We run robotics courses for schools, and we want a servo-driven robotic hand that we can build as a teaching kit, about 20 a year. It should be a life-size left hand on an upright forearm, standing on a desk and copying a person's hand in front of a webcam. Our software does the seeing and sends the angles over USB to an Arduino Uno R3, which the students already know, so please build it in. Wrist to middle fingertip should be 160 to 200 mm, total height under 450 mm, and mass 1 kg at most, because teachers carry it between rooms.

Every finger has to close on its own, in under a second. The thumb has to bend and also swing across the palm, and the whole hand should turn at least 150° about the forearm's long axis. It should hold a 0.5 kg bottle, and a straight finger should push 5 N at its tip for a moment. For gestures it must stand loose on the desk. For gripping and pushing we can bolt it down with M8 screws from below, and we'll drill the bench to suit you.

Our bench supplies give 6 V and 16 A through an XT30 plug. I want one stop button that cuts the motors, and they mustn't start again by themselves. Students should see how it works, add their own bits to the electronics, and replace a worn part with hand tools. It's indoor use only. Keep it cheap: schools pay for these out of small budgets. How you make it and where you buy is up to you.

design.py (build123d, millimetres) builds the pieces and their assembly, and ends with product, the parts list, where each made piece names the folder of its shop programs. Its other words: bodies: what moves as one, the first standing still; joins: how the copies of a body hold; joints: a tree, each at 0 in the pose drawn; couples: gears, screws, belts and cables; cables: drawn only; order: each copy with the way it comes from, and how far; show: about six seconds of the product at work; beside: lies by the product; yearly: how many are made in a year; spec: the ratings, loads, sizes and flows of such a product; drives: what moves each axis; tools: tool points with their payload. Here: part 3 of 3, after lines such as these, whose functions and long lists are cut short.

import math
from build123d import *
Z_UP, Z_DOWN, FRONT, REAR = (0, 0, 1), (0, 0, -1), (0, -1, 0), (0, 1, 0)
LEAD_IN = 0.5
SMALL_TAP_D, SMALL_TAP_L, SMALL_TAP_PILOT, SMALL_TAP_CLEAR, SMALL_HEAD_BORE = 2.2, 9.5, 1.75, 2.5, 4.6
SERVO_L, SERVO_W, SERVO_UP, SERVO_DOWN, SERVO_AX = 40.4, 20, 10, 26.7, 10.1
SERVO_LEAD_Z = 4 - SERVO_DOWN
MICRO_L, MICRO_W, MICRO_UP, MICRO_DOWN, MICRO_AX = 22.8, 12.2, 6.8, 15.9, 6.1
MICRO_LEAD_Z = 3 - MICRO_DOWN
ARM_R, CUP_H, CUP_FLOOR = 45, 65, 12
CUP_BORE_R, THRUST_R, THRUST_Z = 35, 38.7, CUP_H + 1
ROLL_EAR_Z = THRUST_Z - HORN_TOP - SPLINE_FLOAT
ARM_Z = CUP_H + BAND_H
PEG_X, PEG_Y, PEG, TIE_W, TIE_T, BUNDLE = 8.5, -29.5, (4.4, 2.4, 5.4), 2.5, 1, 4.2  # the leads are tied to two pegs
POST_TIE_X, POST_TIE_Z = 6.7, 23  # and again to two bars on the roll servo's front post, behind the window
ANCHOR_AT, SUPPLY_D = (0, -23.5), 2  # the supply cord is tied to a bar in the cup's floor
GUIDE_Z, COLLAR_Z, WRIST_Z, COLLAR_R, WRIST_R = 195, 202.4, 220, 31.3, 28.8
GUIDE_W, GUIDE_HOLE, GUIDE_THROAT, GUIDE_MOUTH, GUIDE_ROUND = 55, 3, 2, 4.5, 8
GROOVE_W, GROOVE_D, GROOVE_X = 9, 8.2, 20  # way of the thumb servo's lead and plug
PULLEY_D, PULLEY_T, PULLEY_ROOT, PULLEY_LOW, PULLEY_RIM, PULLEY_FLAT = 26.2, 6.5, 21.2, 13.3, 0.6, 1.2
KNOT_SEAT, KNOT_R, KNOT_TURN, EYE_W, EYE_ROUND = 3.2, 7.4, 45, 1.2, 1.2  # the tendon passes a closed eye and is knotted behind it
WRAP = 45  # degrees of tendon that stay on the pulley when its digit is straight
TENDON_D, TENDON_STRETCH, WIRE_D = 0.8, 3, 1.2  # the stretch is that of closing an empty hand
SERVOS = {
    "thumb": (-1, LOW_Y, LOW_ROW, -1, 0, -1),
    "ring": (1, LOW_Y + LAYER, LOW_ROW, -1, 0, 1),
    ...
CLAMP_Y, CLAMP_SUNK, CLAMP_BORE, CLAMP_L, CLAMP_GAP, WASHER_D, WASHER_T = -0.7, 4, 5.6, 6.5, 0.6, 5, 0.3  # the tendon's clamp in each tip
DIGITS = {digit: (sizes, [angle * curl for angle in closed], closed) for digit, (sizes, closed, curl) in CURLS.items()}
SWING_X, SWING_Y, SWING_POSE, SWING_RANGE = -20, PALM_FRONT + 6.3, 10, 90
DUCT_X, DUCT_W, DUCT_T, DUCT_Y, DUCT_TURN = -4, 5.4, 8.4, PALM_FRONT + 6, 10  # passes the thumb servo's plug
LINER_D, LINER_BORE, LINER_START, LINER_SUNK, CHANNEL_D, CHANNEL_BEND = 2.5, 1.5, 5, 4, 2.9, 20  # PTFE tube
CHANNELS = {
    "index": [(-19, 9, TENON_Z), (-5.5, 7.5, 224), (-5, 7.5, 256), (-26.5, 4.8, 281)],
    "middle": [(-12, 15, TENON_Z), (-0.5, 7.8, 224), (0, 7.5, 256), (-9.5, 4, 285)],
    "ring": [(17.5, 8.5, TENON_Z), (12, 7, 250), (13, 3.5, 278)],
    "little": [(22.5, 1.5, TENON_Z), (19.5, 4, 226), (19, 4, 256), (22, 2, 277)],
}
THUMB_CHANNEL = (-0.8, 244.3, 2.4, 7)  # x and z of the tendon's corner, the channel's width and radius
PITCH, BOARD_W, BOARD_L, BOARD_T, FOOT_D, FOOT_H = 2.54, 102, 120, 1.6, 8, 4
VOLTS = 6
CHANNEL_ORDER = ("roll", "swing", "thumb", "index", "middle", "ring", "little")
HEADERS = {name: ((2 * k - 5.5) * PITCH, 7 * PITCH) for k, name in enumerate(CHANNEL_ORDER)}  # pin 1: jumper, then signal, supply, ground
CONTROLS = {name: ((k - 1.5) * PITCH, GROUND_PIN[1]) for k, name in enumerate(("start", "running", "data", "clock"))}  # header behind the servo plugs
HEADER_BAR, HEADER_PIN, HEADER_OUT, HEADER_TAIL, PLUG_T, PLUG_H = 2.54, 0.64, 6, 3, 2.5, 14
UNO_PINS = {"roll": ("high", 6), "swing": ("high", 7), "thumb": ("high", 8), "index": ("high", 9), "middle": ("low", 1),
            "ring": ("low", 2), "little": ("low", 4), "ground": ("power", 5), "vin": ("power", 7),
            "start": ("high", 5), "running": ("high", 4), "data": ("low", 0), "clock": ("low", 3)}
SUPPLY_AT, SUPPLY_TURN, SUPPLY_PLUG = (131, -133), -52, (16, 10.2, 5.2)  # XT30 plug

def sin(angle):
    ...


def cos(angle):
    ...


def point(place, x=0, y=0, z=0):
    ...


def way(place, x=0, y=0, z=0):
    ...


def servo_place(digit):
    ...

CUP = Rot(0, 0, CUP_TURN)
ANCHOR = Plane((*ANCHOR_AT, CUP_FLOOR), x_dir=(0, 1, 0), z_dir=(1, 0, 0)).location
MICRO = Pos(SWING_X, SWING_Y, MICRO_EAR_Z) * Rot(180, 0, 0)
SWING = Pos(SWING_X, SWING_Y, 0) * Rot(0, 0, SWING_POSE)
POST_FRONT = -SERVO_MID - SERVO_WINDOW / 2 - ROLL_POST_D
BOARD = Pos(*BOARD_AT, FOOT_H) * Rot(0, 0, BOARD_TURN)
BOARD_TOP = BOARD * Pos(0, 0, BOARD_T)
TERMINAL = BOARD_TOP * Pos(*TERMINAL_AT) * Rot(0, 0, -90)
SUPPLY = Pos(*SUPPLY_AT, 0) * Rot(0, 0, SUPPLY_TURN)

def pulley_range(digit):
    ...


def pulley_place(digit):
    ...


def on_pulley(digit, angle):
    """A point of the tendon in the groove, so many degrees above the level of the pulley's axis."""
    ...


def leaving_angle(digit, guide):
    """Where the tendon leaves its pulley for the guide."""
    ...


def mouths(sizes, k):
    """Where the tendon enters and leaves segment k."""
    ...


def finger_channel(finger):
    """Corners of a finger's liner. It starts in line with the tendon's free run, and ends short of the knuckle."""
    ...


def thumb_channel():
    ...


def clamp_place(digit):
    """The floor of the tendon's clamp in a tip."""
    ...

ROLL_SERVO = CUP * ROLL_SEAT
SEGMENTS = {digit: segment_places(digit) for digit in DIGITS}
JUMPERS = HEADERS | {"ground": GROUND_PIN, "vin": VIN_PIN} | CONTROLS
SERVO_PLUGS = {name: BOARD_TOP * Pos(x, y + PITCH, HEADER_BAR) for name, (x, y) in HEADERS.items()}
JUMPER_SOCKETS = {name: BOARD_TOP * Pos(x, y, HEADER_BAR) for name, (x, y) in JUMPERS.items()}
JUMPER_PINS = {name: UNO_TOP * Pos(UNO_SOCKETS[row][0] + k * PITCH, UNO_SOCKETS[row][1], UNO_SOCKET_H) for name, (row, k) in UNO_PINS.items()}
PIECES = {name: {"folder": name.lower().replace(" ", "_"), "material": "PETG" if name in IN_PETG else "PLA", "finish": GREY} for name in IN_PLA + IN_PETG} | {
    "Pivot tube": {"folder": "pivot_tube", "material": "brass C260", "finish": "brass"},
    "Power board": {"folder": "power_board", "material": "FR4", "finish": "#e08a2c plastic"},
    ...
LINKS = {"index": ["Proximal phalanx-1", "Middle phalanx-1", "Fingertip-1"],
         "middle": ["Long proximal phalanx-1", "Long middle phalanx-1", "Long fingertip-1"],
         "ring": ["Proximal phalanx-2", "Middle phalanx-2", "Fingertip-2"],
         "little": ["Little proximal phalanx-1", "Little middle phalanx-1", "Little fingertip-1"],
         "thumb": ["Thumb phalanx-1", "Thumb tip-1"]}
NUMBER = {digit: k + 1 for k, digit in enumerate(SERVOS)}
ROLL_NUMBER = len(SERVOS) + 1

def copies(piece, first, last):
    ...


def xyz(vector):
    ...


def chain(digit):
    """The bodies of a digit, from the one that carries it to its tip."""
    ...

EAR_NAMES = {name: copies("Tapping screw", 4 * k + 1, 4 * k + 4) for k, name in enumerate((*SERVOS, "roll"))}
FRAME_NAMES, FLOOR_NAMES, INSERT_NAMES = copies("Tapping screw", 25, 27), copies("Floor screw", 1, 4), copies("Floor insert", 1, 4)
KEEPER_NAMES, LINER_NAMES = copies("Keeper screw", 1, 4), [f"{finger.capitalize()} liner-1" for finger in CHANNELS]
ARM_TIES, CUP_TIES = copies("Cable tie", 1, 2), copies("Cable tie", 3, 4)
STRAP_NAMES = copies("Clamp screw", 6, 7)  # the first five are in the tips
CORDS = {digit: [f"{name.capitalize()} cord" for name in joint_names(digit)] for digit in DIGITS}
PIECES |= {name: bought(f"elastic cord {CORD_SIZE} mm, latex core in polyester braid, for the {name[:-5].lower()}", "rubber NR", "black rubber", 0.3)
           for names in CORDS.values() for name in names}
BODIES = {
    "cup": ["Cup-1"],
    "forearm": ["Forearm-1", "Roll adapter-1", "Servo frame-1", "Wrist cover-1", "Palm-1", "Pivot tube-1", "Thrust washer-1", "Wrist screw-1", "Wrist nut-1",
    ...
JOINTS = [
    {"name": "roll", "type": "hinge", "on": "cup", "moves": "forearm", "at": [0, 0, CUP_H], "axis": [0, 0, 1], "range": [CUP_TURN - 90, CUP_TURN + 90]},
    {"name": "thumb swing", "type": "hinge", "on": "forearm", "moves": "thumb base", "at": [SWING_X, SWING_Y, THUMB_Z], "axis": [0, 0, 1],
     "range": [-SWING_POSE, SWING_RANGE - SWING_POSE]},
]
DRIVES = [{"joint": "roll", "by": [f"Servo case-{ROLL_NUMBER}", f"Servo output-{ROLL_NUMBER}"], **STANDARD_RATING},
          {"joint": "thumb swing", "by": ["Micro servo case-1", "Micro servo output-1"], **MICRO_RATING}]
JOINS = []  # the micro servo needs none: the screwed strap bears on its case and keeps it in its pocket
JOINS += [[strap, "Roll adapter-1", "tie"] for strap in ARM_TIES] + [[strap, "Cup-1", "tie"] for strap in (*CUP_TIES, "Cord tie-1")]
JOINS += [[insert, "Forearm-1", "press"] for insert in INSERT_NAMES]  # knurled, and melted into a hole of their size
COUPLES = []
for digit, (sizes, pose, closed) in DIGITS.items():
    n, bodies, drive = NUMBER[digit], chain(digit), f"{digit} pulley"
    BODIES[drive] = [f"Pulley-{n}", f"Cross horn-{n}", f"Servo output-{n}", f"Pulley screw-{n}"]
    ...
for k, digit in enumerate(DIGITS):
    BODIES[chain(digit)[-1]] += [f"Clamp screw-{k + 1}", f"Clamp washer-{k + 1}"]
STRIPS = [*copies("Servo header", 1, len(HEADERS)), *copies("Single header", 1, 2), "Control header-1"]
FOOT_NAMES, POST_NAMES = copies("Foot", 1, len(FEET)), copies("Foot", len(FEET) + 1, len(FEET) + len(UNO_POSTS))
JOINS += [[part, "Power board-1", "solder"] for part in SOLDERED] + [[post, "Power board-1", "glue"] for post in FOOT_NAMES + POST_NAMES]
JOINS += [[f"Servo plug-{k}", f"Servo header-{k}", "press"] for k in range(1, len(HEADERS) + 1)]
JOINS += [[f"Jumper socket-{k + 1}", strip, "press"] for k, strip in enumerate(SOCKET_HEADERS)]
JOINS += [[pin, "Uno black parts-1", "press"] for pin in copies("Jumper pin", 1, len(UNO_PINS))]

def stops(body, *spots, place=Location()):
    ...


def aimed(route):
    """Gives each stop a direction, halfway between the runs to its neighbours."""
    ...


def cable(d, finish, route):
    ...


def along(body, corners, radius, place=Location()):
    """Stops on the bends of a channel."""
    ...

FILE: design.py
def ribbon(route, first, lies, finishes, pitch):
    """Wires side by side, across `first` at the start. It twists to lie as `lies` says at those stops, and ends `pitch` apart."""
    route, sides, side = aimed(route), [], Vector(first)
    for k, (_, _, heading) in enumerate(route):
        side = (side - heading * side.dot(heading)).normalized()
        sides.append(side)
        if k in lies:
            twist = math.degrees(math.atan2(heading.dot(side.cross(lies[k])), side.dot(lies[k])))
            if k < len(route) - 2:
                twist = (twist + 90) % 180 - 90
            for back in range(3):
                sides[k - back] = sides[k - back].rotate(Axis((0, 0, 0), route[k - back][2]), twist * (1 - back / 3))
            side = sides[k]
    gaps = [WIRE_D] * (len(route) - 1) + [pitch]
    return [cable(WIRE_D, finish, [(body, spot + side * gap * k, heading) for (body, spot, heading), side, gap in zip(route, sides, gaps)])
            for k, finish in zip((-1, 0, 1), finishes)]


def tendon(digit):
    """From its knot in the pulley, through the wrist and across each notch, to one turn under the washer in the tip."""
    sizes, bodies, places, leaves = DIGITS[digit][0], chain(digit), SEGMENTS[digit], SERVOS[digit][5]
    guide = Vector(SWING_X, SWING_Y - 1, GUIDE_Z + 2) if digit == "thumb" else CHANNELS[digit][0]
    eye = pulley_place(digit) * Rot(0, 0, KNOT_TURN) * Pos(0, 0, PULLEY_LOW + PULLEY_T / 2)
    route = [(f"{digit} pulley", point(eye, x), way(eye, x=1)) for x in (KNOT_R, PULLEY_ROOT / 2 - EYE_ROUND)]
    first, last = pulley_range(digit)[0] - WRAP + 10, leaving_angle(digit, guide)
    for k in range(4):
        angle = first + (last - first) * k / 3
        route.append(("forearm" if k else f"{digit} pulley", on_pulley(digit, angle), (0, -leaves * sin(angle), cos(angle))))
    if digit == "thumb":
        route += along("forearm", [route[-1][1], guide, (SWING_X, SWING_Y, WRIST_Z)], GUIDE_ROUND)
        route += along(bodies[0], thumb_channel(), THUMB_CHANNEL[3], SWING)
    else:
        corners = finger_channel(digit)
        route += [("forearm", corners[0] * 2 - corners[1], corners[1] - corners[0]), *along("forearm", corners, CHANNEL_BEND)]
        route += [("forearm", corners[-1], corners[-1] - corners[-2])]
    for k, (body, place) in enumerate(zip(bodies[1:], places)):
        entry, leave = mouths(sizes, k)
        heading = (leave - entry).normalized()
        route += [(body, point(place, *spot), way(place, *heading)) for spot in (entry + heading, leave - heading)]
    turn, lie = (SMALL_TAP_D + TENDON_D) / 2, clamp_place(digit) * Pos(0, 0, CLAMP_GAP / 2)
    route += [(bodies[-1], point(lie * Rot(0, 0, -angle), -turn), way(lie * Rot(0, 0, -angle), y=1)) for angle in (0, 90, 180, 270)]
    return cable(TENDON_D, "#d8dad6 plastic", route)


LEAD_COLOURS = ("#f09a1e plastic", "#c8341c plastic", "#5a2c18 plastic")  # signal, supply, ground
JUMPER_COLOURS = {"roll": "#1c1c1c", "swing": "#4a3428", "thumb": "#1c1c1c", "index": "#e8e4dc", "middle": "#8c8c90", "ring": "#4a2a78", "little": "#1f4fb4"}
# colour, and the gap between servo leads that it passes
CONTROL_WAYS = {"start": ("#1c1c1c", -2.5 * PITCH), "running": ("#4a3428", -4.5 * PITCH), "data": ("#8c8c90", 1.5 * PITCH), "clock": ("#4a2a78", 3.5 * PITCH)}
# each lead from its servo to the slot in the floor; then its loop in the cup, for the roll; then from the window to the board
BAY_WAYS = {
    "little": [(-17.5, -15, 192), (-24, -22, 186), (-25.5, -29, 168), (-22, -34.5, 140), (-14, -35.5, 106), (-9.5, -34, 88)],
    "index": [(16.4, 5.2, 140.4), (22, -2, 141), (23.5, -22, 140), (21, -34.5, 131), (6, -36, 122), (-5, -38, 103), (-8, -36.5, 88)],
    "ring": [(-17.5, -2, 84.5), (-21, -12, 82.5), (-20.5, -28, 83), (-22, -36.5, 94), (-14, -40.5, 103), (-3, -41.5, 97), (5, -37, 86)],
    "middle": [(19.4, 13, 84), (20, -2, 81.6), (19.5, -12, 81.5), (16, -20, 80.8), (10.5, -25.5, 80.2)],
    "thumb": [(12.4, -21.8, 85), (8, -21.8, 80.6), (-1.5, -21.8, 80.6), (-7, -25, 80.2)],
    "swing": [(-9.5, SWING_Y, 277.7), (DUCT_X, -6, 272), (DUCT_X, DUCT_Y, 263), (DUCT_X, -8, 224), (-1.5, -8.6, 214.6), (8, -9, 206.5), (17.6, -9, 198.6),
              (GROOVE_X + 0.3, -7.6, 193), (19.6, -1, 185), (19.8, 0.5, 152), (22.5, -7, 142.5), (25.5, -25, 137.5), (25, -35, 126), (20.5, -37.5, 104), (13, -35, 86)],
}
# side of the cup that the lead loops to, and its place in that bundle from the front
CUP_WAYS = {"index": (-1, 0), "little": (-1, 1), "thumb": (-1, 2), "ring": (1, 0), "swing": (1, 1), "middle": (1, 2)}
CUP_LOOP = [(19, -28, 54), (28, -23, 44), (24, -23.5, 35), (13, -23.5, 33)]  # in front of the driver's ways to the floor screws
DESK_WAYS = {
    "roll": [(-30, -51, 28), (-55, -70, 44), (-76, -84, 64), (-87, -92, 70), (-88, -99, 54)],
    "swing": [(-21, -52, 26), (-44, -66, 31), (-68, -90, 44)],
    "thumb": [(-35, -53, 39), (-50, -74, 43), (-65, -91, 44)],
    "index": [(-33, -50, 19), (-50, -62, 24), (-62, -86, 40)],
    "middle": [(-24, -54, 23), (-47, -72, 39), (-62, -86, 55)],
    "ring": [(-13, -49, 11), (-27, -55, 14), (-44, -66, 26), (-53, -88, 42)],
    "little": [(-31, -51, 30), (-41, -62, 40), (-49, -84, 42)],
}
WINDOW_SPOTS = {"thumb": (-10, 24), "index": (-10, 16.5), "little": (-7, 20.5), "roll": (-3, 24), "middle": (3, 20.5), "ring": (4, 16.5), "swing": (4, 24)}

def lead(name):
    seat = ROLL_SERVO if name == "roll" else MICRO if name == "swing" else servo_place(name)
    mouth = (MICRO_AX - 0.5, 0, MICRO_LEAD_Z) if name == "swing" else (SERVO_AX - 0.5, 0, SERVO_LEAD_Z)
    (x, z), lies = WINDOW_SPOTS[name], {}
    if name == "roll":
        route = [("cup", point(seat, *mouth), way(seat, x=1)), ("cup", point(CUP, 0, -19, ROLL_EAR_Z + SERVO_LEAD_Z), way(seat, x=1))]
    else:
        side, k = CUP_WAYS[name]
        route = [("forearm", point(seat, *mouth), way(seat, x=1))] + stops("forearm", *BAY_WAYS[name])
        lies[len(route)] = Vector(1, 0, 0)
        route += [("forearm", Vector(side * PEG_X, PEG_Y + 0.9 + 1.3 * k, height), Z_DOWN) for height in (ARM_Z + TIE_W, THRUST_Z - 1)]
        route += stops("cup", *[(side * x, y + 1.3 * k, z) for x, y, z in CUP_LOOP], place=CUP)
        lies[len(route)] = way(CUP, x=1)
        tied = CUP * Pos(side * POST_TIE_X, POST_FRONT - BUNDLE + 0.8 + 1.3 * k, POST_TIE_Z)
        route += [("cup", point(tied, z=height), Z_DOWN) for height in (TIE_W, 0)]
        route += [("cup", point(tied, 0, -4 - 1.3 * k, -4 - 1.3 * k), way(CUP, y=-1))]
    route += [("cup", point(CUP, x, -36, z), way(CUP, -0.15, -1))] + stops("cup", *DESK_WAYS[name])
    plug_top = SERVO_PLUGS[name] * Pos(0, PITCH, PLUG_H)
    lies[len(route)] = way(BOARD, y=1)
    route += [("cup", point(plug_top, z=9), Z_DOWN), ("cup", point(plug_top, z=-1), Z_DOWN)]
    return ribbon(route, way(seat, y=1), lies, LEAD_COLOURS, PITCH)


def jumper(name, finish, spots):
    start, end = JUMPER_PINS[name] * Pos(0, 0, PLUG_H), JUMPER_SOCKETS[name] * Pos(0, 0, PLUG_H)
    route = [("cup", point(start, z=-1), (0, 0, 1)), *stops("cup", *spots), ("cup", point(end, z=-1), (0, 0, -1))]
    return cable(1.4, f"{finish} plastic", route)


def signal_jumper(k, name):
    """The seven signal jumpers are one ribbon, which makes a loop above the plugs."""
    loop = [(-60, -131, 47), (-61, -128, 60), (-70, -124, 67), (-83, -121, 57), (-95, -117, 63), (-87, -114, 71), (-71, -112, 59), (-64, -111, 42)]
    spread = [(2.2, 0, 0), (1.3, 0, 0.5), (0.5, -1, 0.8), (0.3, -1.3, 0.3), (0.5, -1.3, 0), (0, -1.3, 0.4), (0.8, -1, 0.6), (2.6, 0, 0)]
    return jumper(name, JUMPER_COLOURS[name], [Vector(spot) + Vector(step) * (k - 3) for spot, step in zip(loop, spread)])


def control_jumper(name):
    """It arches low, under the ribbon and between two servo leads."""
    finish, lane = CONTROL_WAYS[name]
    first, last = point(BOARD_TOP.inverse() * JUMPER_PINS[name]).X, CONTROLS[name][0]
    return jumper(name, finish, [point(BOARD_TOP, *spot) for spot in ((first, 2, 35), (lane, 15, 27), (lane, 28, 24), (last, 44, 25))])


def supply_core(k):
    """One core of the twin cord: from its plug, through the tie in the cup, to the terminal."""
    lift, lying = SUPPLY_D * (1 + k / 2), CUP_FLOOR + SUPPLY_D / 2
    route = [("cup", point(SUPPLY, 2, 2.5 * k, SUPPLY_PLUG[2] / 2), way(SUPPLY, x=-1))]
    route += stops("cup", (110, -107, lift), (84, -75, lift), (52, -55, 1 + lift), (21, -54, 9 + lift), (3, -46, 12 + lift))  # over one of the cup's legs
    route += stops("cup", (10.2 + 0.8 * k, -29.5 + 0.6 * k, 15.4), place=CUP)
    route += [("cup", point(CUP * ANCHOR, k * SUPPLY_D / 2, SUPPLY_D / 2, z), way(CUP, x=-1)) for z in (TIE_W, 0)]
    route += stops("cup", (-9 - k, -31.5, lying + 0.2), place=CUP)
    route += stops("cup", (-26, -49, 5 + lift), (-45, -68, 8 + lift), (-51 - 1.5 * k, -86.5 - 2 * k, 10 + k))
    route += [("cup", point(TERMINAL, k * PITCH, -14, 3.6), way(TERMINAL, y=1)), ("cup", point(TERMINAL, k * PITCH, 0, 3.6), way(TERMINAL, y=1))]
    return cable(SUPPLY_D, "#c9cbc8 plastic", route)


# Tendons: 0.8 mm nylon, about 220 N at a knot. A servo pulls 29 N at the controller's limit and 86 N at stall, and the liners pass nine tenths of it.
#   The straight middle finger then holds 1.6 N at its tip steadily and 5.5 N at stall; four tips press a bottle with 7.3 N, and liquid rubber on tips and palm grips it.
# Cords: each strand is free over 63 to 100 mm, and stretched by 30% when straight and by 52% at most with every joint at its stop; the braid allows 100%.
#   A strand pulls about 7 to 8.5 N: 14 N seat each joint, 36 to 44 N mm straighten it, and an empty finger closes with 14 N of tendon.
# Servo rail: 6 V, 16 A, from an outside supply by the XT30 plug and 2 x 1 mm2 cord to terminal J1, then fuse F1 (8 A, slow), transistors Q1, Q2,
#   which block a reversed supply, and Q3, Q4, which switch all seven servos. C1 (2200 uF) lies behind them all.
#   A servo runs on 0.5 A and stalls at 2.5 A (micro 0.7 A): 15.7 A at most, for a moment, if all start at once. Servo plugs bear 3 A.
# Stop: push-push button SW1 opens the gates of Q3, Q4 by one pole, and clears latch U3 by the other. The rail is off at power-up and stays off when SW1 is let out.
#   The Uno reads the latch at D13 (J11.2), and then ends its pulses and keeps the last angles. Only a rising edge from D12 (J11.1) sets the latch again,
#   which the Uno gives at the operator's command; it then takes up the servos one by one at those angles, and ramps them.
# Overload: each servo's current returns through a 50 milliohm shunt, which converter U4 reads to 12 mA for the Uno (I2C in software: D7 J11.3, D4 J11.4).
#   The Uno backs off a servo that draws over 0.75 A (micro 0.2 A) for half a second, which sets the grip; a servo bears 0.83 A (micro 0.23 A) steadily.
#   Behind that, its resettable fuse, F3 to F9, holds the same current and is sure to open at 1.5 A (micro 0.42 A); a stall draws 2.2 A (micro 0.6 A).
# Logic rail: 5 V, 50 mA, from USB, which also brings the angles. Without USB the Uno's regulator is fed 7.8 V at VIN through fuse F2 (0.5 A)
#   and step-up converter U1, whose diode D1 keeps USB from feeding the servos (red jumper; brown jumper: ground). From it regulator U2 gives U3 and U4 5 V, 3 mA.
# Each servo has its driver and potentiometer inside, and a three-wire lead to its header; a jumper brings its 50 Hz pulse from the Uno:
#   roll J2 D11, thumb swing J3 D10, thumb J4 D9, index J5 D8, middle J6 D6, ring J7 D5, little J8 D3. There are no brakes or fans.
# A lead that is longer than its servo's own (300 mm, micro 250 mm) has a soldered extension, drawn as one run
CABLES = [*map(tendon, DIGITS), *(wire for name in CHANNEL_ORDER for wire in lead(name)),
          *(signal_jumper(k, name) for k, name in enumerate(CHANNEL_ORDER)), *map(control_jumper, CONTROLS),
          jumper("vin", "#c23a3c", [(-59, -178, 54), (-71, -165, 67), (-74, -150, 81), (-72, -130, 89), (-58, -112, 65), (-50, -102, 39)]),
          jumper("ground", "#5a3826", [(-58, -178, 48), (-64, -160, 56), (-70, -135, 57), (-71, -106, 51), (-64, -83, 37)]),
          supply_core(-1), supply_core(1)]


# ---- Order of assembly
def put(names, heading, travel):
    return {"put": [names] if isinstance(names, str) else list(names), "from": xyz(Vector(heading)), "travel": travel}


def servo_parts(n):
    return [f"Servo {part}-{n}" for part in ("case", "output", "grommets", "eyelets")]


# The centre screws in the brass splines get a drop of thread locker. The micro servo is strapped in once the thumb base sits on its tube;
#   to change it, lift the hand off, pull the tube, unscrew the strap and draw servo and thumb base out forward.
# Each cord is threaded slack from the tip, both ends down through the segments and out of the pocket at the back. Each end is drawn out by three tenths
#   of its strand (15 to 23 mm), knotted, singed and let back. To tighten it, pull a knot out by its tail and tie a new one behind it; to renew it, cut the loop.
# Tendons are knotted into their pulleys on the bench and fed up through the funnels and liners. With the servo at its open angle,
#   each is pulled taut at its tip and clamped there, in the open; the same screw takes up creep later.
# The leads go through the adapter and the window before the forearm is seated, and are tied with about 70 mm between pegs and bars.
BOARD_STEPS = [
    {"put": ["Power board-1"]}, put(FOOT_NAMES, Z_DOWN, 10), put(STRIPS, Z_UP, 20), put(POST_NAMES, Z_UP, 10),
    put(["Terminal housing-1", "Terminal clamps-1"], Z_UP, 20), put(["Capacitor sleeve-1", "Capacitor top-1"], Z_UP, 20),
    put(copies("Lower spacer", 1, 2), Z_UP, 20), put(["Uno board-1", "Uno black parts-1", "Uno metal parts-1"], Z_UP, 30),
    put(copies("Upper spacer", 1, 2), Z_UP, 20), put(copies("Controller screw", 1, 2), Z_UP, 30), put(copies("Controller nut", 1, 2), Z_DOWN, 10),
]
ADAPTER_STEPS = [{"put": ["Roll adapter-1"]}, put("Round horn-1", Z_DOWN, 15), put(copies("Horn screw", 1, 4), Z_DOWN, 20)]
SHELL_STEPS = [{"put": ["Forearm-1"]}, put(INSERT_NAMES, Z_DOWN, 10)]
FRAME_STEPS = [{"put": ["Servo frame-1"]}]
for digit in ("middle", "ring", "thumb", "index", "little"):
    side, sunk = SERVOS[digit][0], SERVOS[digit][4]
    slide = [[side * (sunk + LEAD_IN), 0, 0], [0, -70, 0]]  # in from the open front, its lead beside the post
    FRAME_STEPS += [{"put": servo_parts(NUMBER[digit]), "path": slide}, put(EAR_NAMES[digit], (side, 0, 0), 30)]
for digit in ("middle", "ring", "thumb", "index", "little"):
    n, out = NUMBER[digit], (SERVOS[digit][0], 0, 0)
    FRAME_STEPS += [put(f"{piece}-{n}", out, 25) for piece in ("Cross horn", "Pulley", "Pulley screw")]
SWING_STEPS = [{"put": ["Micro servo case-1", "Micro servo output-1"]}, put("Micro horn-1", Z_DOWN, 10), put("Micro screw-1", Z_DOWN, 12),
               put("Thumb base-1", Z_DOWN, 12), put("Thrust washer-1", Z_DOWN, 5)]
HAND_STEPS = [{"put": ["Palm-1"]}, {"put": LINER_NAMES, "in_place": "threaded"}, put("Wrist nut-1", FRONT, 15),
              {"group": "thumb drive", "steps": SWING_STEPS}, put("@thumb drive", FRONT, 40), put("Pivot tube-1", Z_DOWN, 45),
              put("Servo strap-1", FRONT, 15), put(STRAP_NAMES, FRONT, 15)]
for digit in ("thumb", "middle", "index", "ring", "little"):
    for k, (link, place) in enumerate(zip(LINKS[digit], SEGMENTS[digit])):
        HAND_STEPS.append(put(link, way(place * Rot(-DIGITS[digit][1][k] / 2, 0, 0), z=1), 12))
    n = list(DIGITS).index(digit) + 1
    HAND_STEPS += [put(f"Clamp {part}-{n}", way(SEGMENTS[digit][-1], z=1), travel) for part, travel in (("washer", 4), ("screw", 9))]
    HAND_STEPS += [{"put": [f"{name}-1"], "in_place": "threaded"} for name in CORDS[digit]]
ARM_STEPS = [*SHELL_STEPS, {"group": "servo pack", "steps": FRAME_STEPS}, put("@servo pack", FRONT, 90), put(FRAME_NAMES, REAR, 25), put("Wrist cover-1", Z_UP, 25),
             {"group": "hand", "steps": HAND_STEPS}, put("@hand", Z_UP, 30), put("Wrist screw-1", (-1, 0, 0), 50)]
ORDER = [
    {"put": ["Cup-1"]}, put(servo_parts(ROLL_NUMBER), Z_UP, 60), put(EAR_NAMES["roll"], Z_UP, 35),
    {"put": ["Cord tie-1"], "in_place": "tied"},
    {"group": "turntable", "steps": ADAPTER_STEPS}, put("@turntable", Z_UP, 20), put("Keeper ring-1", Z_UP, 20), put(KEEPER_NAMES, Z_UP, 25),
    {"group": "arm", "steps": ARM_STEPS}, put("@arm", Z_UP, 20), put(FLOOR_NAMES, Z_DOWN, 85),
    {"put": ARM_TIES, "in_place": "tied"}, {"put": CUP_TIES, "in_place": "tied"},
    {"group": "controller", "steps": BOARD_STEPS}, put("@controller", Z_UP, 40),
    put(copies("Servo plug", 1, len(HEADERS)), Z_UP, 20), *[put(socket, Z_UP, 25) for socket in copies("Jumper socket", 1, len(JUMPERS))],
    *[put(pin, Z_UP, 25) for pin in copies("Jumper pin", 1, len(UNO_PINS))], put("Supply plug-1", Z_UP, 10),
]


# Each digit is given from 0 (straight) to 1 (wound in); swing and roll in degrees.
def gesture(seconds, swing=0, roll=0, **digits):
    move = {"roll": roll, "thumb swing": swing - SWING_POSE}
    for digit in DIGITS:
        low, high = pulley_range(digit)
        move[f"{digit} pulley"] = low + (high - low) * digits.get(digit, 0)
    return {"move": move, "seconds": seconds}


SHOW = [
    gesture(0.8),  # open
    gesture(0.8, swing=60, thumb=0.5, ring=0.6, little=0.6),  # two
    gesture(0.8, index=1, middle=1, ring=1),  # call me
    gesture(0.6, index=1, middle=1, ring=1, little=1, thumb=0.5, roll=-30),  # fist
    gesture(0.6, swing=85, thumb=0.3, index=0.4, roll=-60),  # ready to pinch
    gesture(0.6, swing=85, thumb=0.82, index=0.76, roll=-60),  # pinch
    gesture(0.7, swing=85, thumb=0.1, index=0.1),  # ready to grip
    gesture(1.0, swing=85, thumb=0.25, index=0.45, middle=0.45, ring=0.45, little=0.45, roll=55),  # grip
    gesture(0.8),
    {"move": {drive["joint"]: 0 for drive in DRIVES}, "seconds": 0.8},
]

# Standing loose on its legs, the arm rights 0.83 N m, which is for gestures. For these loads (2 N m) it is bolted to a bench or plate from below,
#   by four M8 screws on 42 x 18 mm that reach 10 to 12 mm into the cup's floor; each then pulls under 40 N.
PAYLOAD, TIP_FORCE = 0.5, 5  # kg in the grip; N at a fingertip when its servo stalls
product = {
    "name": "Tendon-driven printed robotic hand",
    "yearly": 20,
    "pieces": PIECES,
    "bodies": BODIES,
    "joins": JOINS,
    "joints": JOINTS,
    "couples": COUPLES,
    "drives": DRIVES,
    # The hand holds 0.5 kg in a closed grip; each fingertip is given a fifth of it
    "tools": [{"on": LINKS[digit][-1], "at": xyz(point(SEGMENTS[digit][-1], z=sizes[2][-1])), "payload_kg": PAYLOAD / len(DIGITS)}
              for digit, (sizes, _, _) in DIGITS.items()],
    "cables": CABLES,
    "order": ORDER,
    "show": SHOW,
    "beside": ["Power board-1", "Supply plug-1"],
    "spec": {"grams": 940, "volts": VOLTS, "watts": 94, "size": [None, None, 400],
             "loads": [{"on": "Palm-1", "newtons": PAYLOAD * 9.81, "way": Z_DOWN},
                       {"on": "Long fingertip-1", "newtons": TIP_FORCE, "way": REAR}]},
}
